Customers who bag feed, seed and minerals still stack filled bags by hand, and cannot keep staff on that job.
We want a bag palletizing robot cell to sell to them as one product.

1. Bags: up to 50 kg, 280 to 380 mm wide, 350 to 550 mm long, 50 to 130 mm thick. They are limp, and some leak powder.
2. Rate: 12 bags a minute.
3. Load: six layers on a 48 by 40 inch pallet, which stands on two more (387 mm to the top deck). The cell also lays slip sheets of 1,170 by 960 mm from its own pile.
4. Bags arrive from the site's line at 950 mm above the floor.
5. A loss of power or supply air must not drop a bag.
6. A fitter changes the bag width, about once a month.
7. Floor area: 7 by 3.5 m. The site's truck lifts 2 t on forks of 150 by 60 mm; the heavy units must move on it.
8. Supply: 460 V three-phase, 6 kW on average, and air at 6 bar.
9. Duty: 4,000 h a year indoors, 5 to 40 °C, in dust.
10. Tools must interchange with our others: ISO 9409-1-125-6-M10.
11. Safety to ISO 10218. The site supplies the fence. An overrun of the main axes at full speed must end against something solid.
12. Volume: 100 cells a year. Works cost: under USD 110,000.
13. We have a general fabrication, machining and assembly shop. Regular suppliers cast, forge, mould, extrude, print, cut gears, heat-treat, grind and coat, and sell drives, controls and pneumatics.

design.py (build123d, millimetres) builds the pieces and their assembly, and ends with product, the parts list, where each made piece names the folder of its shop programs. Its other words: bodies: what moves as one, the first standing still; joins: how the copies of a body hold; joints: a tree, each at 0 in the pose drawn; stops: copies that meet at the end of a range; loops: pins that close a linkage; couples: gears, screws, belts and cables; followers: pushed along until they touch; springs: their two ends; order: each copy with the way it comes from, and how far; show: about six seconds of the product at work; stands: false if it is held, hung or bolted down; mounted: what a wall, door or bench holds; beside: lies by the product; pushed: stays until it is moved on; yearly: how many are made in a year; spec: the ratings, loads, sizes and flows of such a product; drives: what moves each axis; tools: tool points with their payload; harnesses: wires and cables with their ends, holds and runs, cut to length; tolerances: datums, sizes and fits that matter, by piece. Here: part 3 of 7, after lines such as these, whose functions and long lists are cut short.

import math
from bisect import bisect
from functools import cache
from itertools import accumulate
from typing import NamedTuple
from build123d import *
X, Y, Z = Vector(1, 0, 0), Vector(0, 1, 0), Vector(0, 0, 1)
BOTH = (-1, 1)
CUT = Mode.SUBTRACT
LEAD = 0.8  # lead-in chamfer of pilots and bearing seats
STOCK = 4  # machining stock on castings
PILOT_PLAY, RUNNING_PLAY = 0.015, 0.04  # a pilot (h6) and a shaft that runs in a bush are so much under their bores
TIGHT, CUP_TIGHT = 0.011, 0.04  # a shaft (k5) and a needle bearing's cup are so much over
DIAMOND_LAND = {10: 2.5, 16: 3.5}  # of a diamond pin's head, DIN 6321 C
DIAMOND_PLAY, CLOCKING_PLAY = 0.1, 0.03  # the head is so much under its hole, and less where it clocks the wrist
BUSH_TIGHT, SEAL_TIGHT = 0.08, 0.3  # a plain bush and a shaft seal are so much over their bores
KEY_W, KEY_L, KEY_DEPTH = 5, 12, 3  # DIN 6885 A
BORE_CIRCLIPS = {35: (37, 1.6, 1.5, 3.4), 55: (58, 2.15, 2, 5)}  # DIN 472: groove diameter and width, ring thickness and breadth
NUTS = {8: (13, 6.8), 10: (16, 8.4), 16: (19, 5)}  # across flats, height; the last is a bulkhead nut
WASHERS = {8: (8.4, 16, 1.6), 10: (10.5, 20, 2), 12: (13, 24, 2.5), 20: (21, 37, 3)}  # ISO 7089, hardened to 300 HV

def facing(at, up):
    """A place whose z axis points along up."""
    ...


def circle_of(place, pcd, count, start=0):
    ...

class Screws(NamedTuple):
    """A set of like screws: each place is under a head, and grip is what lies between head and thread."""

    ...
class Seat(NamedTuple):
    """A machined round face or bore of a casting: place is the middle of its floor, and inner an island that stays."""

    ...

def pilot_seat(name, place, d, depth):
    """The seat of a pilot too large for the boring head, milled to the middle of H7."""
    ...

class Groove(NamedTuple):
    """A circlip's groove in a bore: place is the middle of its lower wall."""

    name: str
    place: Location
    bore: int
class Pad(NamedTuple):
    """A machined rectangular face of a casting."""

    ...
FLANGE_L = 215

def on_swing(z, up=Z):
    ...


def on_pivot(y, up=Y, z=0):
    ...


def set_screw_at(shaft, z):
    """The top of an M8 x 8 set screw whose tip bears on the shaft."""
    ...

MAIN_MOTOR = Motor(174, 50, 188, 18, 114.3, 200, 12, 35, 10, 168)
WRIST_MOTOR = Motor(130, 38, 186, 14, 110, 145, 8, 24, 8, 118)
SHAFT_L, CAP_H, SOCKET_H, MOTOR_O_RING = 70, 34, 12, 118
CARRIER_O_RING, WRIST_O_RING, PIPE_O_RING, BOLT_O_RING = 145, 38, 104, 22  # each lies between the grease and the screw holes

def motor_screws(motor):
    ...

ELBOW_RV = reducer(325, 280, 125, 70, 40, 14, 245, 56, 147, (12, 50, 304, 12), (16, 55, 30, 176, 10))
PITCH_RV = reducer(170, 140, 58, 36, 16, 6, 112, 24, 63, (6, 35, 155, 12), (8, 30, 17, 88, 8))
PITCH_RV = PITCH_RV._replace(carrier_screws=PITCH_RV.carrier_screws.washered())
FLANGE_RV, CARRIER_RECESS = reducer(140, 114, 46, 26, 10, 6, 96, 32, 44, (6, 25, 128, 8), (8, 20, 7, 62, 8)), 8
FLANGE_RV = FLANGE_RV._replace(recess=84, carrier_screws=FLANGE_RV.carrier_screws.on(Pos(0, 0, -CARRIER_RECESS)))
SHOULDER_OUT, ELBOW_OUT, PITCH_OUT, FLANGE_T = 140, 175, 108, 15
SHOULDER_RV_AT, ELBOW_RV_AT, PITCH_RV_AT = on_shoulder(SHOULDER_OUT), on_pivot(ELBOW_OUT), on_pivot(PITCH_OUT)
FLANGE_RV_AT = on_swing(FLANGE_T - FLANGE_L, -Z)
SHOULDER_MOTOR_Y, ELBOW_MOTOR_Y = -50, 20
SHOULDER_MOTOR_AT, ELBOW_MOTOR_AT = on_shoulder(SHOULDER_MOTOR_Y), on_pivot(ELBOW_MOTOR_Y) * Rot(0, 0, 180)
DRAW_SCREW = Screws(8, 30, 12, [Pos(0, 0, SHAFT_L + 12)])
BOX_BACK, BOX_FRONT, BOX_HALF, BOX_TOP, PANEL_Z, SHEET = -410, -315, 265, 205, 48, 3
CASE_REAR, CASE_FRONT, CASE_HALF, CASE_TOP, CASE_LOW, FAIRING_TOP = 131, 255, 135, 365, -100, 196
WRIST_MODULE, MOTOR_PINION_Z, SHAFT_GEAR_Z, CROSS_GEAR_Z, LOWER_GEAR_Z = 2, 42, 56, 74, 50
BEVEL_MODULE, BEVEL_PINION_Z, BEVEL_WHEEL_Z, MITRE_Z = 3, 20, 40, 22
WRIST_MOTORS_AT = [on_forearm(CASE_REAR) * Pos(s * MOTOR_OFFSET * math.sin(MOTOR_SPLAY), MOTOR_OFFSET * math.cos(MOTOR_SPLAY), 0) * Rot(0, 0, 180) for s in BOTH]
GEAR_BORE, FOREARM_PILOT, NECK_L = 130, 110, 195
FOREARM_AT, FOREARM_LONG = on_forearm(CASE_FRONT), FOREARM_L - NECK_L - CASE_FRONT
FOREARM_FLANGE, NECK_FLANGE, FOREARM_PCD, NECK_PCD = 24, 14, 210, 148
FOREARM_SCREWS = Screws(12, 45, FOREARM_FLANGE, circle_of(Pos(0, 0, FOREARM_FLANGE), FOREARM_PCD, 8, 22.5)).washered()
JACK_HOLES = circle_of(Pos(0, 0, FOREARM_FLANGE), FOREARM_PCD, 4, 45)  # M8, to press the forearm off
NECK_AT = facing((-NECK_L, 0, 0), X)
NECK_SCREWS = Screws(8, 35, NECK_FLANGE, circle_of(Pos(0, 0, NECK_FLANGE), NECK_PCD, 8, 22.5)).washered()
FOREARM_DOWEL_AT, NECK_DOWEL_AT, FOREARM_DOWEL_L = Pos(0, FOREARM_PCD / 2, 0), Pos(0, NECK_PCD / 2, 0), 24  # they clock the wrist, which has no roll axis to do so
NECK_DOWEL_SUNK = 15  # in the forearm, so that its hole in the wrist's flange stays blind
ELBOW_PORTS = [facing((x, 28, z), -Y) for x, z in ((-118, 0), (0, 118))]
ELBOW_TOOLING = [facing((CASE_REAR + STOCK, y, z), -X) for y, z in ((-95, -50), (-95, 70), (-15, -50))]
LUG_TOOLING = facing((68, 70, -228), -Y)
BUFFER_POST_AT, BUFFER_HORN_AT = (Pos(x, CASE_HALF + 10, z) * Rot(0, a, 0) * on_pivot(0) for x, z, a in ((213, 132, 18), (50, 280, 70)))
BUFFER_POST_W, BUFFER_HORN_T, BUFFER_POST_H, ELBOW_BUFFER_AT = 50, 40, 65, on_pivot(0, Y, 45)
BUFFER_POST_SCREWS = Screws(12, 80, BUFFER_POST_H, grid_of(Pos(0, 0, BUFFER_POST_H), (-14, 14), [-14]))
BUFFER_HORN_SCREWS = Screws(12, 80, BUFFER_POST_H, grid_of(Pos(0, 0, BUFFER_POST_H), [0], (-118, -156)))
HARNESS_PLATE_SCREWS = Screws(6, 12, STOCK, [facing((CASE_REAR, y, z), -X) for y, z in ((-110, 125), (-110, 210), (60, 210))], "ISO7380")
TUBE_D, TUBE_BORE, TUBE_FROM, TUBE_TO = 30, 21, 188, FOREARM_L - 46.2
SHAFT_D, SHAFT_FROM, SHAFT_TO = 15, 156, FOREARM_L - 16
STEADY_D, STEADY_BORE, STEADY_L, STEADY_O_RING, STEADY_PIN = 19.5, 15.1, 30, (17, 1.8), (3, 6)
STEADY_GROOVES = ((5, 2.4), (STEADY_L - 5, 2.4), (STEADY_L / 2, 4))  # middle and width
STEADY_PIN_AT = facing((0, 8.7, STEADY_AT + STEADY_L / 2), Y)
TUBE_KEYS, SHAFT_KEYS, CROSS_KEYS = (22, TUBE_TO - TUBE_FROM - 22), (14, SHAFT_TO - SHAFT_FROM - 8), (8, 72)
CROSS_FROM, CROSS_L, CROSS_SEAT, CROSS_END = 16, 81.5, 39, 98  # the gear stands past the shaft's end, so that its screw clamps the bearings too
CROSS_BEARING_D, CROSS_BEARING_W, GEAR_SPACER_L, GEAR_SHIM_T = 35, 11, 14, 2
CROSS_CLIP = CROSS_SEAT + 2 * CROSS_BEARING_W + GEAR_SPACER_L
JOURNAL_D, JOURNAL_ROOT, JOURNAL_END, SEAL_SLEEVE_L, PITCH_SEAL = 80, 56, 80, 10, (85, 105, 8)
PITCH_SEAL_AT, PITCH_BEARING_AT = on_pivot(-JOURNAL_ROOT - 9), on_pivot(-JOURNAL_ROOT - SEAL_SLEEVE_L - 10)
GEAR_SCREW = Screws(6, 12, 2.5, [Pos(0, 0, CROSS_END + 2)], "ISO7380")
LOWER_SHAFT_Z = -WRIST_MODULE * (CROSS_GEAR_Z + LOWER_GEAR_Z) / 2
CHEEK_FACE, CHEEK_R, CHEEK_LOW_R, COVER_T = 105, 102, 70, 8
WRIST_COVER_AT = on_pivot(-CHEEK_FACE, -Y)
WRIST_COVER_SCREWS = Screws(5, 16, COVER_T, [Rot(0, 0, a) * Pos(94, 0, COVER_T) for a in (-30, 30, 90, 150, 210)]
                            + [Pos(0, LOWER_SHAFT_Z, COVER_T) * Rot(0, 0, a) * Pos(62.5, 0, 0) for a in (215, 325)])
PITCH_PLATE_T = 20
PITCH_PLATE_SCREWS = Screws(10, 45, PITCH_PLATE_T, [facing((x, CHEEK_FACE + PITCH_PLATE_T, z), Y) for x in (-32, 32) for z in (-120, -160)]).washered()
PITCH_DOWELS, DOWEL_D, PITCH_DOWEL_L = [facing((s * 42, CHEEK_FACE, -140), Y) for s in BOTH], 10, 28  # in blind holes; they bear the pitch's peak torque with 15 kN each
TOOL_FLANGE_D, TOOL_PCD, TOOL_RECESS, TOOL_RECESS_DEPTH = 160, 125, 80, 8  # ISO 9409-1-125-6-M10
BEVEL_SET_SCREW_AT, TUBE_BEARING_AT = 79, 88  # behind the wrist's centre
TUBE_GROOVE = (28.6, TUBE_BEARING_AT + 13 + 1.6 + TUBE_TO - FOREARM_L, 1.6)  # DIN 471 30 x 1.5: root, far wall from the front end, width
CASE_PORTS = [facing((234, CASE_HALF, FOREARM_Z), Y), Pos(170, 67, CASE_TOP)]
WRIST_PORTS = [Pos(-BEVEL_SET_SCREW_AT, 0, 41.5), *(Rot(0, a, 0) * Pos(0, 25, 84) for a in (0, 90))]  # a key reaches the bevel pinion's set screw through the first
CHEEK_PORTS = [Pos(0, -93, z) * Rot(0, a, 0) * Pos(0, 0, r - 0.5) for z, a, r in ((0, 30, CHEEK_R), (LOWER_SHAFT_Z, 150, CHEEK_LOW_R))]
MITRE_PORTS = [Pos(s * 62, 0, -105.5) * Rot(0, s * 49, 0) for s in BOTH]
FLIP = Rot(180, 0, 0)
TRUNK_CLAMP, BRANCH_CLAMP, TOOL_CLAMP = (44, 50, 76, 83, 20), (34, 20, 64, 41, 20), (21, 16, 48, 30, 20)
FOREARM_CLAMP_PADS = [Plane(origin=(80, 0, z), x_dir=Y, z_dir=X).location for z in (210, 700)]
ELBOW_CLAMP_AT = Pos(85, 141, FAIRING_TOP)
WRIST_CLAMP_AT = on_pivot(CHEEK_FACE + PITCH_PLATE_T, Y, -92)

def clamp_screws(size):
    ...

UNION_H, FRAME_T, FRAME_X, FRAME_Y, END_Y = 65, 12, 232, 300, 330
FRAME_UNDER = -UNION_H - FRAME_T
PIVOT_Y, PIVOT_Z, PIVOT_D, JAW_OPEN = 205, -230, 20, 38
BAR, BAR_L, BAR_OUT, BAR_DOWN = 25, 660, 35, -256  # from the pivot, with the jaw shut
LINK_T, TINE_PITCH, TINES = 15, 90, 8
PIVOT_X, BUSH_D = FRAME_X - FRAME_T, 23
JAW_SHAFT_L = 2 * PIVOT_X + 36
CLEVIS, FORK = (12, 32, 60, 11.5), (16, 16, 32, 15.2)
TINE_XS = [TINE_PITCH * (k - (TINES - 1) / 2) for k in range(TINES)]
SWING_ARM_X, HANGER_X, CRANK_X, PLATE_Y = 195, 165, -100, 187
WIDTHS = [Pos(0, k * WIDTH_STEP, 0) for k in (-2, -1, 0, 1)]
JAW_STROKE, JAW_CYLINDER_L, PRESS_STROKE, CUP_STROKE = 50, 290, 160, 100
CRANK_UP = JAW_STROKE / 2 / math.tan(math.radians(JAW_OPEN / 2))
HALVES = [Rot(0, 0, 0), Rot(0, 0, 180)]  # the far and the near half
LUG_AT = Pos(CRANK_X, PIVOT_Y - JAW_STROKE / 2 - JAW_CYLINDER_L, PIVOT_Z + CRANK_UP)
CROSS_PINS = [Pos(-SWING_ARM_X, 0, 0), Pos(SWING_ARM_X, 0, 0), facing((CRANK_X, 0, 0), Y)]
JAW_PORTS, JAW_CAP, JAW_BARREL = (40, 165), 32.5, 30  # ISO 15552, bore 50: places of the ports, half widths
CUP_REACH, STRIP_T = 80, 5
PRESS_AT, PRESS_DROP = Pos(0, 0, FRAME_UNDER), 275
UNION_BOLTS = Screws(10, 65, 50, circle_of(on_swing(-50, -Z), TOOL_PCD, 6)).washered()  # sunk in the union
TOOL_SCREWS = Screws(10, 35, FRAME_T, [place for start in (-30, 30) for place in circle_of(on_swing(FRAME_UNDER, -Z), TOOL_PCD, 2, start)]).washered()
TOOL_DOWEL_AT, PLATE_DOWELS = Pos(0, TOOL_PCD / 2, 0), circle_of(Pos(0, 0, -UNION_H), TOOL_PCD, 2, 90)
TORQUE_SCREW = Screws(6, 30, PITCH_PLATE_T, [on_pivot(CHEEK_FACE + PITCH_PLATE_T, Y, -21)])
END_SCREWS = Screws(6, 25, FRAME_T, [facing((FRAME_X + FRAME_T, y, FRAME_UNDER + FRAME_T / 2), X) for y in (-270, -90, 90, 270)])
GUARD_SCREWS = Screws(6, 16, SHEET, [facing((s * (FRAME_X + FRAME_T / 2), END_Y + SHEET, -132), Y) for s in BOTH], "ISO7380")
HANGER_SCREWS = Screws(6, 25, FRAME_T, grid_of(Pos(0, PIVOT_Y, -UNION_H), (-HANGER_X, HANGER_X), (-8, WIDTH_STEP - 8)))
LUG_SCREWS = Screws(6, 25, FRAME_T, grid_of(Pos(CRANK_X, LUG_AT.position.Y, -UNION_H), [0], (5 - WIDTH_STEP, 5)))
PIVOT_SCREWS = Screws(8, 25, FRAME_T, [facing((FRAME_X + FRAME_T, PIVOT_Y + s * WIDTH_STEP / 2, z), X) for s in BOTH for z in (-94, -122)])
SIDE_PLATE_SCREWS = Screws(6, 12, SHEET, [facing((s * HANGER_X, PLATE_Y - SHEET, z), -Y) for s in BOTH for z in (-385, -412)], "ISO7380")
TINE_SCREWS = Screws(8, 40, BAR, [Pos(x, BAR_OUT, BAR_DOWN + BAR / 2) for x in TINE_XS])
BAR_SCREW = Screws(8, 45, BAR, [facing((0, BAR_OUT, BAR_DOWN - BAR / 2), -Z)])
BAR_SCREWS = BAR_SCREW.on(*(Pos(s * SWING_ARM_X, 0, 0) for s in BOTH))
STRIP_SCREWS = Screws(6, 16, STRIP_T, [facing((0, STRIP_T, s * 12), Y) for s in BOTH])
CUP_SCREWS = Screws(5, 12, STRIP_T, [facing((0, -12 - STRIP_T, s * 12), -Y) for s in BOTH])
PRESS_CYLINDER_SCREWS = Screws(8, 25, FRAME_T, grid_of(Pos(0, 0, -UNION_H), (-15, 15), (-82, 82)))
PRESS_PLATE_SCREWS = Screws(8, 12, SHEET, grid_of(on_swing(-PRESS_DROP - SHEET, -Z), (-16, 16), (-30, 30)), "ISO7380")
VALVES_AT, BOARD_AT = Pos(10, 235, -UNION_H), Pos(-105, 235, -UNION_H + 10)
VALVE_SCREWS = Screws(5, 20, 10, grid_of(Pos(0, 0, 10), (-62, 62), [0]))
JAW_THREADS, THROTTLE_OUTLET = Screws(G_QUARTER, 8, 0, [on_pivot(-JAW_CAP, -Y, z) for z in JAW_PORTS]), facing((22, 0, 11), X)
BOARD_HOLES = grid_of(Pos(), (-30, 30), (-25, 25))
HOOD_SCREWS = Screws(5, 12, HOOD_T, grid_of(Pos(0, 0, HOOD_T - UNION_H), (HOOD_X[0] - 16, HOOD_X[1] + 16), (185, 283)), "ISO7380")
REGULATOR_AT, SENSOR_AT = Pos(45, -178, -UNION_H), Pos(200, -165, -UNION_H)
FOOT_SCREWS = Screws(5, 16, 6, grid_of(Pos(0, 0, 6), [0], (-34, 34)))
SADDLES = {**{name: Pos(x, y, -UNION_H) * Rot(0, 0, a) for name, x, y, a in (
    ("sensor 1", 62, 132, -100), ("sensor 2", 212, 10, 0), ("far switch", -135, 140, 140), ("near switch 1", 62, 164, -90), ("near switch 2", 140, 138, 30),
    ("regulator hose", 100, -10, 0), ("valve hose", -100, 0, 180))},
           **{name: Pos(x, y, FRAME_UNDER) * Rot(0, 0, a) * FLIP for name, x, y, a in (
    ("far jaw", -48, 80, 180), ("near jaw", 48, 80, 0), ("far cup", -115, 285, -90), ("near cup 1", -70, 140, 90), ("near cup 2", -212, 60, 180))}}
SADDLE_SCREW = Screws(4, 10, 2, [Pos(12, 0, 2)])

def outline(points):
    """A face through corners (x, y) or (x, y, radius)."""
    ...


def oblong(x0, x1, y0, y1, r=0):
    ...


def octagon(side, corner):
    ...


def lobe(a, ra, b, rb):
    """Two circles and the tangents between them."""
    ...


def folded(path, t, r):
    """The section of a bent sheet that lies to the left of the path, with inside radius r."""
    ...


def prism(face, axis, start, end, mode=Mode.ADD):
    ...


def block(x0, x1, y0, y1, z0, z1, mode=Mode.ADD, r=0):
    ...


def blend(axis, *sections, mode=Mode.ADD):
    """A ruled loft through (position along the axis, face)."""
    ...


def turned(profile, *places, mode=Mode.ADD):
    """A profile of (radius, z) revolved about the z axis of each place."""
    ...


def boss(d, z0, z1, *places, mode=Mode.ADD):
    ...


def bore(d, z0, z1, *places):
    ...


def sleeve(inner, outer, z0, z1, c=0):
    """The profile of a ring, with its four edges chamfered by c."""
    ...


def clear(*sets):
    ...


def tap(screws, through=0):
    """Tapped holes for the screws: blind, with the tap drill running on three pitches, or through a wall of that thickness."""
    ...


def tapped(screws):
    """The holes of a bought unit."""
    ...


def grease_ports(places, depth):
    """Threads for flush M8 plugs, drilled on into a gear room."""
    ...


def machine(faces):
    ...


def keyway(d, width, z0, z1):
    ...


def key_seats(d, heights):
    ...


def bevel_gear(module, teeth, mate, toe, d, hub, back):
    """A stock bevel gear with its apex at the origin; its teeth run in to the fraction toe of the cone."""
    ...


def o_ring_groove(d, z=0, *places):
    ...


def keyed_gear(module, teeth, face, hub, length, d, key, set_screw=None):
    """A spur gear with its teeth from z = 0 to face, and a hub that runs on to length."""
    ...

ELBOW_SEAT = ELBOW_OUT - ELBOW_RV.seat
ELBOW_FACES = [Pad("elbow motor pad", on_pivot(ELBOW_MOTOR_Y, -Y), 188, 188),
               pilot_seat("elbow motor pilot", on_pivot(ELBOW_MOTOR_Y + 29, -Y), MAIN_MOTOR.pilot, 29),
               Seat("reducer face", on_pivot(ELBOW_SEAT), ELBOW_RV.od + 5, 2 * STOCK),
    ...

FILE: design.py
@cache
def elbow_body():
    rear, front = CASE_REAR + STOCK, CASE_FRONT - STOCK
    with BuildPart() as casting:
        prism(outline([(-CASE_HALF, CASE_LOW, 10), (CASE_HALF, CASE_LOW, 10), (CASE_HALF, CASE_TOP, 22), (-CASE_HALF, CASE_TOP, 22)]), X, rear, front)
        for s in BOTH:  # shoulders that slope to the forearm's flange
            blend(X, (185, outline([(s * 140, 340), (s * 140, 372), (s * 112, 372)])), (front + 1, outline([(s * 140, 262), (s * 140, 372), (s * 40, 372)])), mode=CUT)
        turned([(0, 28), (160, 28, 20), (188, 55, 25), (195, 150), (0, 150)], on_pivot(0))
        prism(oblong(-92, 92, -92, 92, 14), Y, ELBOW_MOTOR_Y - STOCK, 30)
        prism(oblong(-CASE_HALF + 2, CASE_HALF - 2, 230, CASE_TOP - 2, 20), X, CASE_REAR - STOCK, rear)
        turned([(0, -6), (122, -6), (121, STOCK), (0, STOCK)], FOREARM_AT)
        blend(Y, (-CASE_HALF + 1, outline([(rear, -92), (rear, -104), (front, -104), (front, -92)])),
              (60, outline([(0, -150), (0, -188), (front, -104), (front, -60)])),
              (CASE_HALF - 1, outline([(0, -150), (0, -192), (front, -104), (front, -60)])))  # gusset under the motor
        prism(outline([(-40, -180), (63, -262, 6), (100, -228, 6), (150, -110)]), Y, 70, CASE_HALF - 3)  # stop lug
        prism(oblong(80, 149, 120, FAIRING_TOP, 4), X, 0, rear + 1)  # fairing from the drum to the gear case
        for z in (-62, 48):  # equipment pads
            prism(oblong(170, front - 4, z - 12, z + 12, 5), Y, -CASE_HALF - 7, -CASE_HALF + 2)
        for place, pad in ((BUFFER_POST_AT, oblong(-27, 27, -52, 2, 5)), (BUFFER_HORN_AT, oblong(-22, 22, -174, -100, 5))):
            extrude(place * pad, 24, dir=-Y)
    return casting.part


@cache
def elbow_cores():
    with BuildPart() as cores:
        turned([(0, -20), (53, -20), (53, 48), (143, 48, 3), (143, ELBOW_SEAT - 36), (136, ELBOW_SEAT - 36), (136, ELBOW_SEAT + STOCK),
                (172, ELBOW_SEAT + STOCK, 5), (175, 190), (0, 190)], on_pivot(0))
        turned([(0, -103), (61, -103, 3), (61, 40), (0, 40)], FOREARM_AT)
        turned([(0, -40), (50, -40), (48, 81, 3), (0, 81)], *WRIST_MOTORS_AT)
        prism(oblong(-117, 25, -72, 98, 15), X, 153, 300)
        prism(outline([(300, 96), (160, 96, 5), (212, 0, 170), (148, -116, 5), (251, -86), (300, -86)]), Y, 8, 116)
        prism(outline([(-117, 70), (25, 70), (25, 115, 10), (117, 115, 12), (117, 228, 10), (80, 228, 10), (62, 147, 60), (-62, 147, 60), (-80, 228, 10), (-117, 228, 10)]), X, 153, 218)
        boss(34, 100, 170, facing((0, -15, 72), X))  # way of the tool cable
    return cores.part


def make_elbow_housing():
    with BuildPart() as housing:
        add(elbow_body())
        add(elbow_cores(), mode=CUT)
        machine(ELBOW_FACES)
        tap(motor_screws(MAIN_MOTOR).on(ELBOW_MOTOR_AT))
        tap(ELBOW_RV.case_screws.on(ELBOW_RV_AT))
        tap(motor_screws(WRIST_MOTOR).on(*WRIST_MOTORS_AT))
        tap(FOREARM_SCREWS.on(FOREARM_AT))
        bore(DOWEL_D, -FOREARM_DOWEL_L / 2, 0, FOREARM_AT * FOREARM_DOWEL_AT)
        tap(HARNESS_PLATE_SCREWS)
        tap(clamp_screws(BRANCH_CLAMP).on(ELBOW_CLAMP_AT))
        tap(Screws(10, 8, 0, ELBOW_PORTS), 21)
        tap(BUFFER_POST_SCREWS.on(BUFFER_POST_AT))
        tap(BUFFER_HORN_SCREWS.on(BUFFER_HORN_AT))
        grease_ports(CASE_PORTS, 76)
        bore(9, -19, 1, *ELBOW_TOOLING)
        bore(9, -CASE_HALF, 0, LUG_TOOLING)
    return housing.part


def make_buffer_post():
    with BuildPart() as post:
        block(-BUFFER_POST_W / 2, BUFFER_POST_W / 2, -BUFFER_POST_W, 0, 0, BUFFER_POST_H)
        clear(BUFFER_POST_SCREWS)
        tap(Screws(8, 14, 0, [ELBOW_BUFFER_AT]))
    return post.part


def make_buffer_horn():
    with BuildPart() as horn:
        prism(outline([(0, 24), (0, BUFFER_POST_H), (-172, BUFFER_POST_H), (-172, 0), (-102, 0)]), X, -BUFFER_HORN_T / 2, BUFFER_HORN_T / 2)
        clear(BUFFER_HORN_SCREWS)
        tap(Screws(8, 14, 0, [ELBOW_BUFFER_AT]))
    return horn.part


def make_harness_plate():
    with BuildPart() as plate:
        prism(outline([(-128, 102, 5), (10, 102), (40, 150), (76, 152, 5), (76, 228, 5), (-128, 228, 5)]), X, CASE_REAR, CASE_REAR + STOCK)
        clear(HARNESS_PLATE_SCREWS)
    return plate.part


PINION_L, PINION_FROM, PINION_FACE, GEAR_FACE = 52, 25, 20, 18
OUTER_GEAR_L, INNER_GEAR_L = 34, TUBE_FROM - SHAFT_FROM - 0.2
PINION_SET_SCREW, OUTER_SET_SCREW, INNER_SET_SCREW = set_screw_at(WRIST_MOTOR.shaft, 34), set_screw_at(TUBE_D, 26), set_screw_at(SHAFT_D, 25)


def make_motor_pinion():
    return keyed_gear(WRIST_MODULE, MOTOR_PINION_Z, PINION_FACE, 44, PINION_L, WRIST_MOTOR.shaft, WRIST_MOTOR.key, PINION_SET_SCREW)


def make_outer_shaft_gear():
    return keyed_gear(WRIST_MODULE, SHAFT_GEAR_Z, GEAR_FACE, 48, OUTER_GEAR_L, TUBE_D, KEY_W, OUTER_SET_SCREW)


def make_inner_shaft_gear():
    return keyed_gear(WRIST_MODULE, SHAFT_GEAR_Z, GEAR_FACE, 32, INNER_GEAR_L, SHAFT_D, KEY_W, INNER_SET_SCREW)


# ================================================================ forearm
BEARING_FLOAT = 1  # the rear bearing is pressed on flush with the spigot's end, and moves in as the warm forearm outgrows the shaft
FOREARM_FACES = [Seat("spigot end", on_swing(-10, -Z), GEAR_BORE + 12, 2 * STOCK),
                 Seat("rear face and spigot", on_swing(0, -Z), 250, 10, GEAR_BORE - PILOT_PLAY, True),
                 Seat("bearing 6006", on_swing(3 + BEARING_FLOAT, -Z), 55, 13 + BEARING_FLOAT, fit=True),
                 Seat("seal 30 x 47 x 7", on_swing(11 + BEARING_FLOAT, -Z), 47, 8, fit=True),
                 Seat("front face", on_swing(FOREARM_LONG), 184, 2 * STOCK),
                 pilot_seat("wrist pilot", on_swing(FOREARM_LONG - 8), FOREARM_PILOT, 8)]
FOREARM_BOSSES = [facing((0, 88, z), Y) for z in (175, 345, 515)] + [facing((-88, 0, 700), -X)]


@cache
def forearm_body():
    end = FOREARM_LONG + STOCK
    with BuildPart() as casting:
        turned([(0, -14), (69, -14), (69, -STOCK), (120, -STOCK), (120, FOREARM_FLANGE, 3), (88, FOREARM_FLANGE, 4), (76, 90, 150), (72, 660, 20),
                (78, 675, 20), (79, 785, 20), (89, 800, 8), (89, end), (0, end)])
        turned([(0, -22), (19, -22), (14, 0), (0, 0)], *FOREARM_BOSSES)
        turned([(0, -16), (30, -16), (26, 0), (0, 0)], *FOREARM_CLAMP_PADS)
    return casting.part


@cache
def forearm_core():
    with BuildPart() as core:
        turned([(0, -72), (19, -70), (19, 15), (68, 17, 15), (60, 120, 100), (58, 760, 40), (51, 785, 20), (51, FOREARM_LONG + 70), (0, FOREARM_LONG + 73)])
    return core.part


def make_forearm():
    with BuildPart() as forearm:
        add(forearm_body())
        add(forearm_core(), mode=CUT)
        machine(FOREARM_FACES)
        clear(FOREARM_SCREWS)
        bore(8, -FOREARM_SCREWS.grip, 1, *JACK_HOLES)
        tap(NECK_SCREWS.on(Pos(0, 0, FOREARM_LONG)))
        bore(DOWEL_D, 0, FOREARM_DOWEL_L / 2 + 1, FOREARM_DOWEL_AT)
        bore(DOWEL_D, FOREARM_LONG - NECK_DOWEL_SUNK, FOREARM_LONG, NECK_DOWEL_AT)
        tap(clamp_screws(TOOL_CLAMP).on(*FOREARM_CLAMP_PADS))
        tap(Screws(8, 10, 0, FOREARM_BOSSES))
    return forearm.part


def tube_groove():
    """The front bearing is pressed on as far as a circlip in this groove."""
    root, far, width = TUBE_GROOVE
    return Pos(0, 0, TUBE_TO - TUBE_FROM - far) * make_ring(root, TUBE_D + TIGHT, width)


def make_outer_shaft():
    groove = tube_groove()
    with BuildPart() as shaft:
        r, seat, top = (TUBE_D + TIGHT) / 2, TUBE_BORE / 2, TUBE_TO - TUBE_FROM
        end = [(seat - 0.5, 13), (seat, 13), (seat, 0.4), (seat + 0.4, 0), (r - 0.8, 0), (r, 2.5)]  # seat of a needle bearing HK1512, and a lead-in for the seal's lip
        turned(end + [(radius, top - z) for radius, z in end[::-1]])
        add(groove, mode=CUT)
        key_seats(TUBE_D, TUBE_KEYS)
        bore(STEADY_PIN[0], 0, TUBE_D, STEADY_PIN_AT)
    return shaft.part

def steady_grooves():
    return [Pos(0, 0, z - width / 2) * make_ring(STEADY_O_RING[0], STEADY_D, width) for z, width in STEADY_GROOVES]


def make_steady_bush():
    grooves = steady_grooves()
    with BuildPart() as bush:
        turned(sleeve(STEADY_BORE, STEADY_D, 0, STEADY_L, LEAD))
        add(grooves, mode=CUT)
    return bush.part


def make_inner_shaft():
    with BuildPart() as shaft:
        turned(sleeve(0, SHAFT_D + TIGHT, 0, SHAFT_TO - SHAFT_FROM, 0.4))
        key_seats(SHAFT_D, SHAFT_KEYS)
    return shaft.part


# ================================================================ wrist
PITCH_SEAT = PITCH_OUT - PITCH_RV.seat
WRIST_FACES = [Seat("spigot end", NECK_AT * Pos(0, 0, -6) * FLIP, FOREARM_PILOT + 12, 2 * STOCK),
               Seat("flange face and spigot", NECK_AT * FLIP, 184, 6, FOREARM_PILOT - PILOT_PLAY, True),
               Seat("bearing 6006 and seal", facing((-TUBE_BEARING_AT, 0, 0), -X), 55, 24, fit=True),
               Groove("circlip groove", facing((-TUBE_BEARING_AT - 13, 0, 0), -X), 55),
               Seat("reducer face", on_pivot(PITCH_SEAT), 176, 2 * STOCK),
               pilot_seat("reducer pilot", on_pivot(PITCH_SEAT - 27), PITCH_RV.spigot, 27),
               Seat("journal end", on_pivot(-JOURNAL_END, -Y), 100, 2 * STOCK),
               Seat("journal of bearing 6816", on_pivot(-JOURNAL_ROOT, -Y), 100, JOURNAL_END - JOURNAL_ROOT, JOURNAL_D, True),
               Seat("bearings 6202", on_pivot(-CROSS_SEAT, -Y), CROSS_BEARING_D, JOURNAL_END - CROSS_SEAT, fit=True),
               Groove("circlip groove", on_pivot(-CROSS_CLIP, -Y), CROSS_BEARING_D),
               Seat("shaft way", on_pivot(-35, -Y), 28, 5)]


@cache
def wrist_body_body():
    with BuildPart() as casting:
        turned([(0, -JOURNAL_END - STOCK), (43, 1 - JOURNAL_END - STOCK), (43, -51.5, 2), (84, -50, 8), (85, PITCH_SEAT + 3), (0, PITCH_SEAT + 5)], on_pivot(0))
        turned([(0, -10.5), (59, -9), (59, -STOCK), (88, -3), (88, NECK_FLANGE, 2), (60, NECK_FLANGE, 4), (42, 52, 40), (42, 140), (0, 140)], NECK_AT)
    return casting.part


@cache
def wrist_body_core():
    with BuildPart() as core:
        turned([(0, -36), (72, -36, 4), (72, PITCH_SEAT - 26), (66, PITCH_SEAT - 26), (66, 120), (0, 123)], on_pivot(0))
        turned([(0, -57), (40, -55), (40, 10), (30, 45), (30, 83), (23.5, 83), (23.5, 108), (25, 110), (25, 127), (35, 127), (35, 150), (0, 150)], NECK_AT)
    return core.part


def make_wrist_body():
    with BuildPart() as wrist:
        add(wrist_body_body())
        add(wrist_body_core(), mode=CUT)
        machine(WRIST_FACES)
        clear(NECK_SCREWS.on(NECK_AT))
        bore(DOWEL_D, 0, FOREARM_DOWEL_L - NECK_DOWEL_SUNK + 1, NECK_AT * NECK_DOWEL_AT)
        tap(PITCH_RV.case_screws.on(PITCH_RV_AT))
        grease_ports(WRIST_PORTS, 20)
    return wrist.part


SKIRT_Z = 8 - FLANGE_L
FLANGE_SEAT = FLANGE_T - FLANGE_L + FLANGE_RV.seat
TILT_FACES = [Pad("cover face", WRIST_COVER_AT * Pos(0, -46, 0), 2 * CHEEK_R + 10, 306, 31.5),
              Seat("bearings 6202", on_pivot(-CROSS_SEAT, -Y, LOWER_SHAFT_Z), CROSS_BEARING_D, JOURNAL_END - CROSS_SEAT, fit=True),
              Groove("circlip groove", on_pivot(-CROSS_CLIP, -Y, LOWER_SHAFT_Z), CROSS_BEARING_D),
              Seat("shaft way", on_pivot(-30, -Y, LOWER_SHAFT_Z), 28, 10),
              Pad("pitch plate pad", on_pivot(CHEEK_FACE, Y, -143), 114, 90),
              pilot_seat("seal seat", PITCH_SEAL_AT, PITCH_SEAL[1], 11),
              Seat("bearing 6816", PITCH_BEARING_AT, 100, 11, fit=True),
              Seat("skirt face", on_swing(SKIRT_Z, -Z), 186, 2 * STOCK),
              Seat("room of the flange", on_swing(SKIRT_Z + 9, -Z), TOOL_FLANGE_D + 4, 10),
              Seat("reducer face", on_swing(FLANGE_SEAT, -Z), FLANGE_RV.od + 4, 30),
              pilot_seat("reducer pilot", on_swing(FLANGE_SEAT + 26, -Z), FLANGE_RV.spigot, 26)]


def cheek_outline(inset=0):
    return lobe((0, 0), CHEEK_R - inset, (0, LOWER_SHAFT_Z), CHEEK_LOW_R - inset)


@cache
def tilt_body():
    with BuildPart() as casting:
        prism(cheek_outline(), Y, -CHEEK_FACE - STOCK, -54)
        turned([(0, SKIRT_Z - STOCK), (87, SKIRT_Z - STOCK), (87, -192), (90, -188), (90, -137, 15), (47, -88, 6), (0, -88)])
        prism(oblong(-54, 54, -185, -101, 14), Y, -60, CHEEK_FACE + STOCK)
    return casting.part


@cache
def tilt_cores():
    with BuildPart() as cores:
        prism(lobe((0, 0), 80, (0, LOWER_SHAFT_Z), 55), Y, -150, -JOURNAL_END)
        boss(92, -90, -40, on_pivot(0))
        turned([(0, -250), (68, -250), (68, FLANGE_SEAT - STOCK), (53, FLANGE_SEAT - STOCK), (53, -152), (36, -152), (36, -97, 5), (0, -97)])
    return cores.part


def make_tilting_housing():
    with BuildPart() as housing:
        add(tilt_body())
        add(tilt_cores(), mode=CUT)
        machine(TILT_FACES)
        tap(WRIST_COVER_SCREWS.on(WRIST_COVER_AT))
        tap(PITCH_PLATE_SCREWS)
        tap(FLANGE_RV.case_screws.on(FLANGE_RV_AT))
        bore(DOWEL_D, -PITCH_DOWEL_L / 2, 0, *PITCH_DOWELS)
        grease_ports(CHEEK_PORTS, 24)
        grease_ports(MITRE_PORTS, 40)
    return housing.part


COVER_SPOT_D, COVER_SPOT_STOCK = 10, 2  # the rim is cast this much thicker, and spot-faced for the screws
WRIST_COVER_FACES = [Pad("joint face", on_swing(0, -Z) * Pos(0, 46, 0), 2 * CHEEK_R + 10, 306, 31.5)]


@cache
def wrist_cover_body():
    with BuildPart() as casting:
        blend(Z, (-STOCK, cheek_outline()), (COVER_T + COVER_SPOT_STOCK, cheek_outline(0.5)))
        turned([(0, 0), (89, 0), (87, 27, 5), (0, 27)])
    return casting.part


@cache
def wrist_cover_core():
    with BuildPart() as core:
        turned([(0, -35), (79, -35), (80, -STOCK), (78, 19, 5), (0, 19)])
    return core.part


def make_wrist_cover():
    with BuildPart() as cover:
        add(wrist_cover_body())
        add(wrist_cover_core(), mode=CUT)
        machine(WRIST_COVER_FACES)
        clear(WRIST_COVER_SCREWS)
        bore(COVER_SPOT_D, 0, COVER_SPOT_STOCK, *WRIST_COVER_SCREWS.places)
    return cover.part


PITCH_PLATE_FACES = [pilot_seat("carrier seat", on_pivot(PITCH_OUT, -Y), PITCH_RV.carrier, PITCH_OUT - CHEEK_FACE)]


def pitch_plate_blank():
    with BuildPart() as plate:
        side = [(18, -250, 10), (18, -200, 20), (52, -182, 15), (88, 80, 76)]
        prism(outline(side + [(-x, *rest) for x, *rest in side[::-1]]), Y, CHEEK_FACE, CHEEK_FACE + PITCH_PLATE_T)
    return plate.part


def make_pitch_plate():
    with BuildPart() as plate:
        add(pitch_plate_blank())
        machine(PITCH_PLATE_FACES)
        clear(PITCH_RV.carrier_screws.on(PITCH_RV_AT), PITCH_PLATE_SCREWS, TORQUE_SCREW.on(Pos(0, 0, -FLANGE_L)))
        tap(clamp_screws(TOOL_CLAMP).on(WRIST_CLAMP_AT), PITCH_PLATE_T)
        bore(DOWEL_D, 0, PITCH_DOWEL_L / 2 + 0.5, *PITCH_DOWELS)
    return plate.part


def make_cross_shaft():
    with BuildPart() as shaft:
        turned(sleeve(0, SHAFT_D + TIGHT, 0, CROSS_L, 0.5))
        boss(20, 32 - CROSS_FROM, CROSS_SEAT - CROSS_FROM)
        key_seats(SHAFT_D, CROSS_KEYS)
        tap(GEAR_SCREW.within(Pos(0, 0, CROSS_FROM)))
    return shaft.part


CHEEK_GEAR_FACE, CHEEK_GEAR_L = 14, CROSS_END - CROSS_CLIP - GEAR_SHIM_T


def make_cross_gear():
    return keyed_gear(WRIST_MODULE, CROSS_GEAR_Z, CHEEK_GEAR_FACE, 28, CHEEK_GEAR_L, SHAFT_D, KEY_W)


def make_lower_gear():
    return keyed_gear(WRIST_MODULE, LOWER_GEAR_Z, CHEEK_GEAR_FACE, 28, CHEEK_GEAR_L, SHAFT_D, KEY_W)


def make_gear_spacer():
    with BuildPart() as spacer:
        turned(sleeve(15.2, 20, 0, GEAR_SPACER_L))
    return spacer.part


def make_seal_sleeve():
    with BuildPart() as track:
        turned(sleeve(JOURNAL_D - CUP_TIGHT, PITCH_SEAL[0], 0, SEAL_SLEEVE_L, 0.5))
    return track.part


THRUST_SLEEVE_L, THRUST_BEARING_T = 10.1, 4


def make_thrust_sleeve():
    """Takes the mitre gear's thrust to a needle bearing on the end of the outer shaft. Its length sets the mesh."""
    return make_ring(15.2, 26, THRUST_SLEEVE_L)


BEVEL_SET_SCREW = Rot(0, 0, 180) * set_screw_at(TUBE_D, BEVEL_SET_SCREW_AT)


def make_bevel_pinion():
    blank = bevel_gear(BEVEL_MODULE, BEVEL_PINION_Z, BEVEL_WHEEL_Z, 0.78, TUBE_D, 40, TUBE_BEARING_AT)
    with BuildPart() as pinion:
        add(blank)
        bore(8, -10, 0, BEVEL_SET_SCREW)
    return pinion.part


def make_tool_flange():
    with BuildPart() as flange:
        r, recess, pilot, floor = TOOL_FLANGE_D / 2, TOOL_RECESS / 2, (FLANGE_RV.recess - PILOT_PLAY) / 2, FLANGE_T - TOOL_RECESS_DEPTH
        turned([(0, -CARRIER_RECESS), (pilot - 0.5, -CARRIER_RECESS), (pilot, 0.5 - CARRIER_RECESS), (pilot, 0.5), (r, 0.5), (r, FLANGE_T - 1), (r - 1, FLANGE_T),
                (recess + 0.5, FLANGE_T), (recess, FLANGE_T - 0.5), (recess, floor), (0, floor)])
        clear(FLANGE_RV.carrier_screws)
        bore(14, 0, FLANGE_T, *FLANGE_RV.carrier_screws.places)
        bore(UNION_BOLTS.m, 0, FLANGE_T, *circle_of(Pos(), TOOL_PCD, 6))
        bore(DOWEL_D, FLANGE_T - 10, FLANGE_T, Pos(0, -TOOL_PCD / 2, 0))
    return flange.part


def cable_clamp(size, cap=False):
    d, centre, width, height, thick = size
    low, high = (centre, height) if cap else (0, centre)
    with BuildPart() as clamp:
        prism(oblong(-width / 2, width / 2, low, high, 1), Y, -thick / 2, thick / 2)
        bore(d, -thick, thick, on_pivot(0, Y, centre))
        clear(clamp_screws(size))
    return clamp.part


def make_trunk_clamp():
    return cable_clamp(TRUNK_CLAMP)


def make_branch_clamp():
    return cable_clamp(BRANCH_CLAMP)


def make_tool_clamp():
    return cable_clamp(TOOL_CLAMP)


def make_trunk_clamp_cap():
    return cable_clamp(TRUNK_CLAMP, cap=True)


def make_branch_clamp_cap():
    return cable_clamp(BRANCH_CLAMP, cap=True)


def make_tool_clamp_cap():
    return cable_clamp(TOOL_CLAMP, cap=True)


def make_liner(size, bundle):  # its slit is left off
    d, centre, _, _, thick = size
    with BuildPart() as liner:
        turned(sleeve(bundle, d + 1, -thick / 2, thick / 2), on_pivot(0, Y, centre))
    return liner.part


# ================================================================ bought motors, reducers and standard parts
@cache
def make_motor_stator(motor):
    with BuildPart() as stator:
        half, room = motor.side / 2, 0.28 * motor.side
        block(-half, half, -half, half, -motor.flange, 0, r=12)
        prism(octagon(motor.side, motor.corner), Z, -motor.length, -motor.flange)
        boss(motor.pilot - PILOT_PLAY, 0, 5)
        for d, mouth in zip((26, 18), motor.sockets):
            extrude(mouth * oblong(-d / 2, d / 2, -26 if motor.angled else -d / 2, d / 2, 8), -24)
        journal = motor.shaft / 2 + 0.05
        turned([(0, 6), (journal, 6), (journal, -20), (room, -20), (room, 60 - motor.length), (journal, 60 - motor.length),
                (journal, 42 - motor.length), (room, 42 - motor.length), (room, -motor.length), (0, -motor.length)], mode=CUT)
        o_ring_groove(MOTOR_O_RING)
        clear(motor_screws(motor))
    return stator.part


@cache
def make_motor_rotor(motor):
    with BuildPart() as rotor:
        turned(sleeve(0, motor.shaft, 2 - motor.length, SHAFT_L, 1))
        boss(0.56 * motor.side - 1.5, 60.1 - motor.length, -20.1)
        boss(10, -motor.length - 14, 3 - motor.length)
        prism(oblong(-motor.key / 2, motor.key / 2, 28, SHAFT_L - 4, motor.key / 2), X, 0, motor.shaft / 2 + 3)
        tapped(DRAW_SCREW)
    return rotor.part


@cache
def make_motor_brake(motor):
    with BuildPart() as brake:
        turned(sleeve(motor.shaft + 1, 0.56 * motor.side, -motor.length, 42 - motor.length))
    return brake.part


@cache
def make_motor_encoder(motor):
    with BuildPart() as encoder:
        turned(sleeve(11, 64, -motor.length - 20, -motor.length))
    return encoder.part


@cache
def make_motor_cap(motor):
    with BuildPart() as cap:
        rear = -motor.length
        blend(Z, *((rear - z, octagon(motor.cap - k, 0.29 * (motor.cap - k))) for z, k in ((0, 0), (CAP_H - 12, 4), (CAP_H - 6, 18))))
        turned([(0, rear - CAP_H - 4), (0.2 * motor.cap, rear - CAP_H - 4, 4), (0.24 * motor.cap, rear - 20), (0, rear - 20)])
        block(-0.3 * motor.cap, 0, -13, 13, rear - CAP_H - 7, rear - 22, r=4)
        bore(0.75 * motor.cap, rear - 22, rear)
    return cap.part


def make_reducer_case(rv):
    with BuildPart() as case:
        turned(sleeve(rv.carrier + 0.2, rv.spigot - PILOT_PLAY, -rv.length, -rv.lip))
        turned(sleeve(rv.carrier + 0.2, rv.od, -rv.seat, -rv.top))
        bore(rv.carrier + 10.2, -0.75 * rv.length - 0.1, -0.3 * rv.length + 0.1)
        d, z = rv.o_ring
        turned(sleeve(d, rv.spigot, z - 2, z + 2), mode=CUT)
        clear(rv.case_screws)
    return case.part


def make_reducer_carrier(rv):
    with BuildPart() as carrier:
        turned(sleeve(rv.bore + 0.2, rv.carrier - PILOT_PLAY, -rv.length, 0))
        turned(sleeve(rv.bore + 0.2, rv.carrier + 10, -0.75 * rv.length, -0.3 * rv.length))
        if rv.carrier > 200:
            o_ring_groove(CARRIER_O_RING)
        else:
            bore(rv.bore + 8.2, -30.1, -14.9)
            o_ring_groove(WRIST_O_RING, -CARRIER_RECESS if rv.recess else 0)
        if rv.recess:
            bore(rv.recess, -CARRIER_RECESS, 0)
        tapped(rv.carrier_screws)
    return carrier.part


def make_input_gear(rv):
    """The input gear of a main reducer, keyed on its motor's shaft; it goes in and comes out with the motor."""
    with BuildPart() as gear:
        boss(rv.bore, -rv.reach, -15)
        floor = SHAFT_L - 8 - rv.reach
        bore(MAIN_MOTOR.shaft, -rv.reach, floor)
        keyway(MAIN_MOTOR.shaft, MAIN_MOTOR.key, -rv.reach, floor)
        bore(9, floor, 0)
        bore(18, floor + DRAW_SCREW.grip, 0)
    return gear.part


def make_input_shaft(rv):
    """The input shaft of a wrist reducer, with its key."""
    with BuildPart() as shaft:
        boss(rv.bore, -rv.reach, -15)
        boss(rv.bore + 8, -30, -15)
        boss(SHAFT_D + TIGHT, -rv.reach - 16, -rv.reach)
        block(0, SHAFT_D / 2 + 2, -KEY_W / 2, KEY_W / 2, -rv.reach - 14, -rv.reach - 2)
    return shaft.part


@cache
def make_diamond_pin(d, shank, head, play=DIAMOND_PLAY):
    """Its head locates along y and gives way along x."""
    with BuildPart() as pin:
        boss(d - play, 0, head)
        side = [(DIAMOND_LAND[d] / 2, -0.48 * d), (0.35 * d, 0), (DIAMOND_LAND[d] / 2, 0.48 * d), (0, d)]
        prism(outline(side + [(-x, -y) for x, y in side]), Z, 0, head, Mode.INTERSECT)
        boss(d + TIGHT, -shank, 0)
    return pin.part


def make_ring(inner, outer, width):
    with BuildPart() as ring:
        turned(sleeve(inner, outer, 0, width))
    return ring.part


BEARINGS = {"6820": (100, 125, 13), "6816": (80, 100, 10), "6910": (50, 72, 12), "6006": (30, 55, 13), "6202": (SHAFT_D, CROSS_BEARING_D, CROSS_BEARING_W)}


def make_inner_ring(number):
    d, od, width = BEARINGS[number]
    return make_ring(d, d + 0.32 * (od - d), width)


def make_outer_ring(number):
    d, od, width = BEARINGS[number]
    return make_ring(d + 0.32 * (od - d) + 0.1, od, width)


@cache
def make_o_ring(d, cord=3):
    with BuildPart() as ring:
        Torus((d + cord) / 2, cord / 2)
    return ring.part


@cache
def make_circlip(inner, outer, thick, gap):  # its lugs are left off
    with BuildPart() as clip:
        turned(sleeve(inner, outer, 0, thick))
        block(-gap / 2, gap / 2, -outer, 0, 0, thick, CUT)
    return clip.part


def make_bore_circlip(d):
    groove, _, thick, breadth = BORE_CIRCLIPS[d]
    return make_circlip(groove - 2 * breadth, groove, thick, 0.2 * d)


@cache
def make_nut(m):
    flats, high = NUTS[m]
    r, corner = flats / 2, flats / math.sqrt(3)
    with BuildPart() as nut:
        turned([(m / 2, 0), (r - 0.1, 0), (corner + 0.1, 0.1 * m), (corner + 0.1, high - 0.1 * m), (r - 0.1, high), (m / 2, high)])
        with BuildSketch():
            RegularPolygon(corner, 6)
        extrude(amount=high, mode=Mode.INTERSECT)
    return nut.part


@cache
def make_key():
    with BuildPart() as key:
        prism(oblong(-KEY_W / 2, KEY_W / 2, -KEY_L / 2, KEY_L / 2, KEY_W / 2), X, -KEY_DEPTH, KEY_W - KEY_DEPTH)
    return key.part


@cache
def make_grease_nipple():
    with BuildPart() as nipple:
        turned([(0, -7), (5, -7), (5, 0), (6.5, 0), (6.5, 4), (2.5, 5), (2.5, 8), (3.3, 10), (2, 12), (0, 12)])
    return nipple.part


@cache
def make_screw(kind, m, length):
    if kind == "ISO4017":
        return hexagon_screw(m, length)
    socket = {3: 2.5, 4: 3, 5: 4, 6: 5, 8: 6, 10: 8, 12: 10, 16: 14, 20: 17}[m]
    if kind == "ISO4762":
        r, h = {3: 5.5, 4: 7, 5: 8.5, 6: 10, 8: 13, 10: 16}.get(m, 1.5 * m) / 2, m
        head = [(r, 0.9 * h), (0.88 * r, h)]
    else:
        r, h, socket = 9.5 / 2 if m == 5 else 0.875 * m, 0.55 * m, 0.62 * m
        head = [(r, 0.15 * h), (0.9 * r, 0.42 * h), (0.45 * r, h)]
    with BuildPart() as screw:
        turned([(0, -length), (m / 2 - 0.5, -length), (m / 2, 0.5 - length), (m / 2, 0), (r, 0), *head, (0, h)])
        with BuildSketch(Plane.XY.offset(h)):
            RegularPolygon(socket / 2, 6, major_radius=False)
        extrude(amount=-0.55 * h, mode=CUT)
    return screw.part


def hexagon_screw(m, length):
    with BuildPart() as screw:
        with BuildSketch():
            RegularPolygon(NUTS[m][0] / 2, 6, major_radius=False)
        extrude(amount=0.66 * m)
        turned([(0, -length), (m / 2 - 0.5, -length), (m / 2, 0.5 - length), (m / 2, 0), (0, 0)])
    return screw.part


# ================================================================ gripper
def make_union_rotor():
    with BuildPart() as rotor:
        pilot = (TOOL_RECESS - PILOT_PLAY) / 2
        turned([(0, 6), (pilot - LEAD, 6), (pilot, 6 - LEAD), (pilot, 0), (75, 0), (75, -7.9), (70, -7.9), (70, -36.1), (75, -36.1), (75, -UNION_H), (0, -UNION_H)])
        block(-24, 24, 66, 86, -56, -38)
        clear(UNION_BOLTS)
        bore(21, -WASHERS[UNION_BOLTS.m][2], 15, *UNION_BOLTS.places)
        tapped(TOOL_SCREWS)
        bore(DOWEL_D, -7, 0, TOOL_DOWEL_AT)
        bore(DOWEL_D, 0, 8, *PLATE_DOWELS)
    return rotor.part


def make_union_stator():
    with BuildPart() as stator:
        turned(sleeve(140.2, 154, -36, -8))
        block(-18, 18, 72, CHEEK_FACE, -36, -8)
        tapped(TORQUE_SCREW)
    return stator.part


def hole_rows(screws):
    """The places of the screws at all widths."""
    return screws._replace(places=list({tuple(round(v) for v in place.position): place for place in screws.on(*WIDTHS).places}.values()))


def make_gripper_plate():
    with BuildPart() as plate:
        block(-FRAME_X, FRAME_X, -FRAME_Y, FRAME_Y, FRAME_UNDER, -UNION_H)
        for window in ((125, 205, -118, 118), (-205, -125, -118, 118), (-85, 5, -275, -175), (-38, 58, 208, 262)):
            block(*window, FRAME_UNDER, -UNION_H, CUT, 12)
        clear(TOOL_SCREWS, PRESS_CYLINDER_SCREWS, hole_rows(HANGER_SCREWS).on(*HALVES), hole_rows(LUG_SCREWS).on(*HALVES))
        bore(DOWEL_D, -FRAME_T, 0, *PLATE_DOWELS)
        tap(END_SCREWS.on(*HALVES))
        for screws in (VALVE_SCREWS.on(VALVES_AT), HOOD_SCREWS, FOOT_SCREWS.on(REGULATOR_AT, SENSOR_AT), Screws(3, 16, 10, BOARD_HOLES).on(BOARD_AT),
                       SADDLE_SCREW.on(*SADDLES.values())):
            tap(screws, FRAME_T)
    return plate.part


def make_gripper_end():
    with BuildPart() as plate:
        side = [(PIVOT_Y + 58, -135, 12), (PIVOT_Y + 70, -150, 12), (END_Y, -150), (END_Y, -50, 32)]
        prism(outline(side + [(-y, *rest) for y, *rest in side[::-1]]), X, FRAME_X, FRAME_X + FRAME_T)
        clear(hole_rows(PIVOT_SCREWS))
        mirror(about=Plane.XZ, mode=Mode.INTERSECT)
        clear(END_SCREWS)
        tap(GUARD_SCREWS.on(*HALVES))
    return plate.part


def make_pivot_plate():
    with BuildPart() as plate:
        side = [(26, PIVOT_Z - 26, 22), (40, -135, 20), (40, FRAME_UNDER - 3, 5)]
        prism(Pos(PIVOT_Y, 0) * outline(side + [(-y, *rest) for y, *rest in side[::-1]]), X, PIVOT_X, FRAME_X)
        bore(BUSH_D, 0, FRAME_T, facing((PIVOT_X, PIVOT_Y, PIVOT_Z), X))  # flanged bush 20 x 23
        tap(PIVOT_SCREWS, FRAME_T)
    return plate.part


def make_gripper_guard():
    with BuildPart() as guard:
        prism(folded([(END_Y + 42, -102), (END_Y, -102), (END_Y, -150)], SHEET, SHEET), X, -255, 255)
        clear(GUARD_SCREWS)
    return guard.part


def make_jaw_shaft():
    with BuildPart() as shaft:
        turned(sleeve(0, PIVOT_D - RUNNING_PLAY, -JAW_SHAFT_L / 2, JAW_SHAFT_L / 2), facing((0, 0, 0), X))
        bore(6, -PIVOT_D, PIVOT_D, *CROSS_PINS)
    return shaft.part


def make_swing_arm():
    with BuildPart() as arm:
        foot = BAR_DOWN + BAR / 2
        prism(outline([(-28, 25, 20), (40, 25, 20), (75, -10), (75, -60), (BAR_OUT + 13, foot), (BAR_OUT - 13, foot), (14, -25, 8), (-28, -25, 20)]), X, -LINK_T / 2, LINK_T / 2)
        prism(outline([(27, -62, 8), (61, -62, 8), (37, -235, 4)]), X, -LINK_T, LINK_T, CUT)
        bore(PIVOT_D, -LINK_T, LINK_T, facing((0, 0, 0), X))
        bore(6, -26, 26)
        tap(BAR_SCREW)
        tap(STRIP_SCREWS.on(Pos(0, 75, -35)))
    return arm.part


def make_crank():
    with BuildPart() as crank:
        out = JAW_STROKE / 2
        prism(outline([(-25, -22, 14), (25, -22, 14), (25, 20), (out + 21, CRANK_UP + 17, 16), (out - 12, CRANK_UP + 17, 16), (-25, 15, 10)]), X, -LINK_T / 2, LINK_T / 2)
        bore(PIVOT_D, -LINK_T, LINK_T, facing((0, 0, 0), X))
        bore(FORK[0], -LINK_T, LINK_T, facing((0, out, CRANK_UP), X))
        bore(6, -26, 26, on_pivot(0))
    return crank.part


def make_cylinder_lug():
    with BuildPart() as lug:
        top = FRAME_UNDER - LUG_AT.position.Z
        prism(outline([(-46, top), (-14, -15, 14), (15, -15, 14), (15, top)]), X, -LINK_T / 2, LINK_T / 2)
        bore(CLEVIS[0], -LINK_T, LINK_T, facing((0, 0, 0), X))
        tap(LUG_SCREWS.within(LUG_AT))
    return lug.part


JAW_SPACER_L = PIVOT_X - 1.7 - SWING_ARM_X - LINK_T / 2


def make_jaw_spacer():
    return make_ring(21, 30, JAW_SPACER_L)


def make_pivot_bush():
    with BuildPart() as bush:
        r = (BUSH_D + BUSH_TIGHT) / 2
        turned([(10, -15), (r, -15), (r, 0), (15, 0), (15, 1.5), (10, 1.5)])
    return bush.part


def make_tine_bar():
    with BuildPart() as bar:
        block(-BAR_L / 2, BAR_L / 2, BAR_OUT - BAR / 2, BAR_OUT + BAR / 2, BAR_DOWN - BAR / 2, BAR_DOWN + BAR / 2)
        clear(TINE_SCREWS, BAR_SCREWS)
    return bar.part


def make_tine():
    with BuildPart() as tine:
        a, b, seat = BAR_OUT - BAR / 2 - 0.2, BAR_OUT + BAR / 2 + 0.2, BAR_DOWN - BAR / 2
        prism(outline([(a - 8, seat + 10), (a, seat + 10), (a, seat), (b, seat), (b, seat + 10), (b + 8, seat + 10), (b + 6, -286, 15), (16, -332, 20),
                       (-135, -327, 4), (-135, -315, 4), (-4, -308, 12), (a - 8, -280, 10)]), X, -LINK_T / 2, LINK_T / 2)
        tap(TINE_SCREWS._replace(places=[Pos(0, BAR_OUT, BAR_DOWN + BAR / 2)]))
    return tine.part


def make_hanger():
    with BuildPart() as hanger:
        prism(outline([(PLATE_Y, FRAME_UNDER), (PLATE_Y, -428), (PLATE_Y + 26, -428, 8), (PLATE_Y + 62, -255, 30), (PLATE_Y + 50, FRAME_UNDER)]), X, -FRAME_T / 2, FRAME_T / 2)
        prism(outline([(PLATE_Y + 12, -262, 7), (PLATE_Y + 48, -262, 7), (PLATE_Y + 14, -395, 4)]), X, -FRAME_T, FRAME_T, CUT)
        bore(22, -FRAME_T, FRAME_T, facing((0, PIVOT_Y, PIVOT_Z), X))
        for screws in (HANGER_SCREWS, SIDE_PLATE_SCREWS):
            tap(screws.on(Pos(-HANGER_X, 0, 0)))
    return hanger.part


def make_side_plate():
    with BuildPart() as plate:
        prism(oblong(-328, 328, -505, -365, 5), Y, PLATE_Y - SHEET, PLATE_Y)
        for x in TINE_XS[1:]:  # notches over the rollers
            middle = x - TINE_PITCH / 2
            prism(outline([(middle - 36, -510), (middle + 36, -510), (middle + 24, -460, 22), (middle - 24, -460, 22)]), Y, PLATE_Y - SHEET - 1, PLATE_Y + 1, CUT)
        clear(SIDE_PLATE_SCREWS)
    return plate.part


def clevis(size, z, depth):
    pin, gap, width, _ = size
    block(-gap / 2, gap / 2, -width, width, z - depth, z + depth, CUT)
    bore(pin + 0.06, -width, width, facing((0, 0, z), X))


def pin_grooves(size):
    return [turn * Pos(0, 0, size[2] / 2 + 0.6) for turn in (Pos(), FLIP)]


def make_clevis_pin(size):
    d, _, width, root = size
    with BuildPart() as pin:
        turned(sleeve(0, d, -width / 2 - 4, width / 2 + 4, 0.5))
        turned(sleeve(root, d + 1, 0, 1.1), *pin_grooves(size), mode=CUT)  # DIN 471
    return pin.part


def make_pin_circlip(size):
    return make_circlip(size[3], size[3] + 4, 1, 1)

def make_jaw_cylinder():
    with BuildPart() as cylinder:
        block(-JAW_BARREL, JAW_BARREL, -JAW_BARREL, JAW_BARREL, 50, 155, r=9)
        for z in (27, 150):
            block(-JAW_CAP, JAW_CAP, -JAW_CAP, JAW_CAP, z, z + 33, r=6)
        block(-CLEVIS[2] / 2, CLEVIS[2] / 2, -12, 12, -13, 27)
        clevis(CLEVIS, 0, 17)
        bore(50, 64.9, 90.1 + JAW_STROKE)
        bore(20.1, 100, 184)
        tapped(JAW_THREADS)
    return cylinder.part


def make_jaw_rod():
    with BuildPart() as rod:
        boss(49.9, 65, 90)
        boss(20, 90, JAW_CYLINDER_L - 40)
        half = FORK[2] / 2
        block(-half, half, -half, half, JAW_CYLINDER_L - 64, JAW_CYLINDER_L + 19)
        clevis(FORK, JAW_CYLINDER_L, 32)
    return rod.part


def make_press_cylinder():
    with BuildPart() as cylinder:
        block(-27, 27, -92, 92, 30 - PRESS_DROP, 0, r=5)
        bore(40, -50.1 - PRESS_STROKE, -29.9)
        bore(16.1, -PRESS_DROP, -100)
        bore(20.1, -PRESS_DROP, -20, Pos(0, -56, 0), Pos(0, 56, 0))
        tapped(PRESS_CYLINDER_SCREWS.within(PRESS_AT))
    return cylinder.part


def make_press_slide():
    with BuildPart() as slide:
        block(-26, 26, -70, 70, -PRESS_DROP, 14 - PRESS_DROP, r=5)
        boss(39.9, -50, -30)
        boss(16, 10 - PRESS_DROP, -50)
        boss(20, 10 - PRESS_DROP, -25, Pos(0, -56, 0), Pos(0, 56, 0))
        tapped(PRESS_PLATE_SCREWS)
    return slide.part


def make_press_plate():
    with BuildPart() as plate:
        low = -PRESS_DROP - SHEET
        prism(folded([(-85, low + 28), (-85, low), (85, low), (85, low + 28)], SHEET, SHEET), X, -215, 215)
        clear(PRESS_PLATE_SCREWS)
    return plate.part


def make_cup_strip():
    with BuildPart() as strip:
        prism(oblong(-CUP_REACH - 12, 10, -23, 23, 4), Y, 0, STRIP_T)
        clear(STRIP_SCREWS, CUP_SCREWS.on(Pos(-CUP_REACH, 12 + STRIP_T, 0)))
    return strip.part
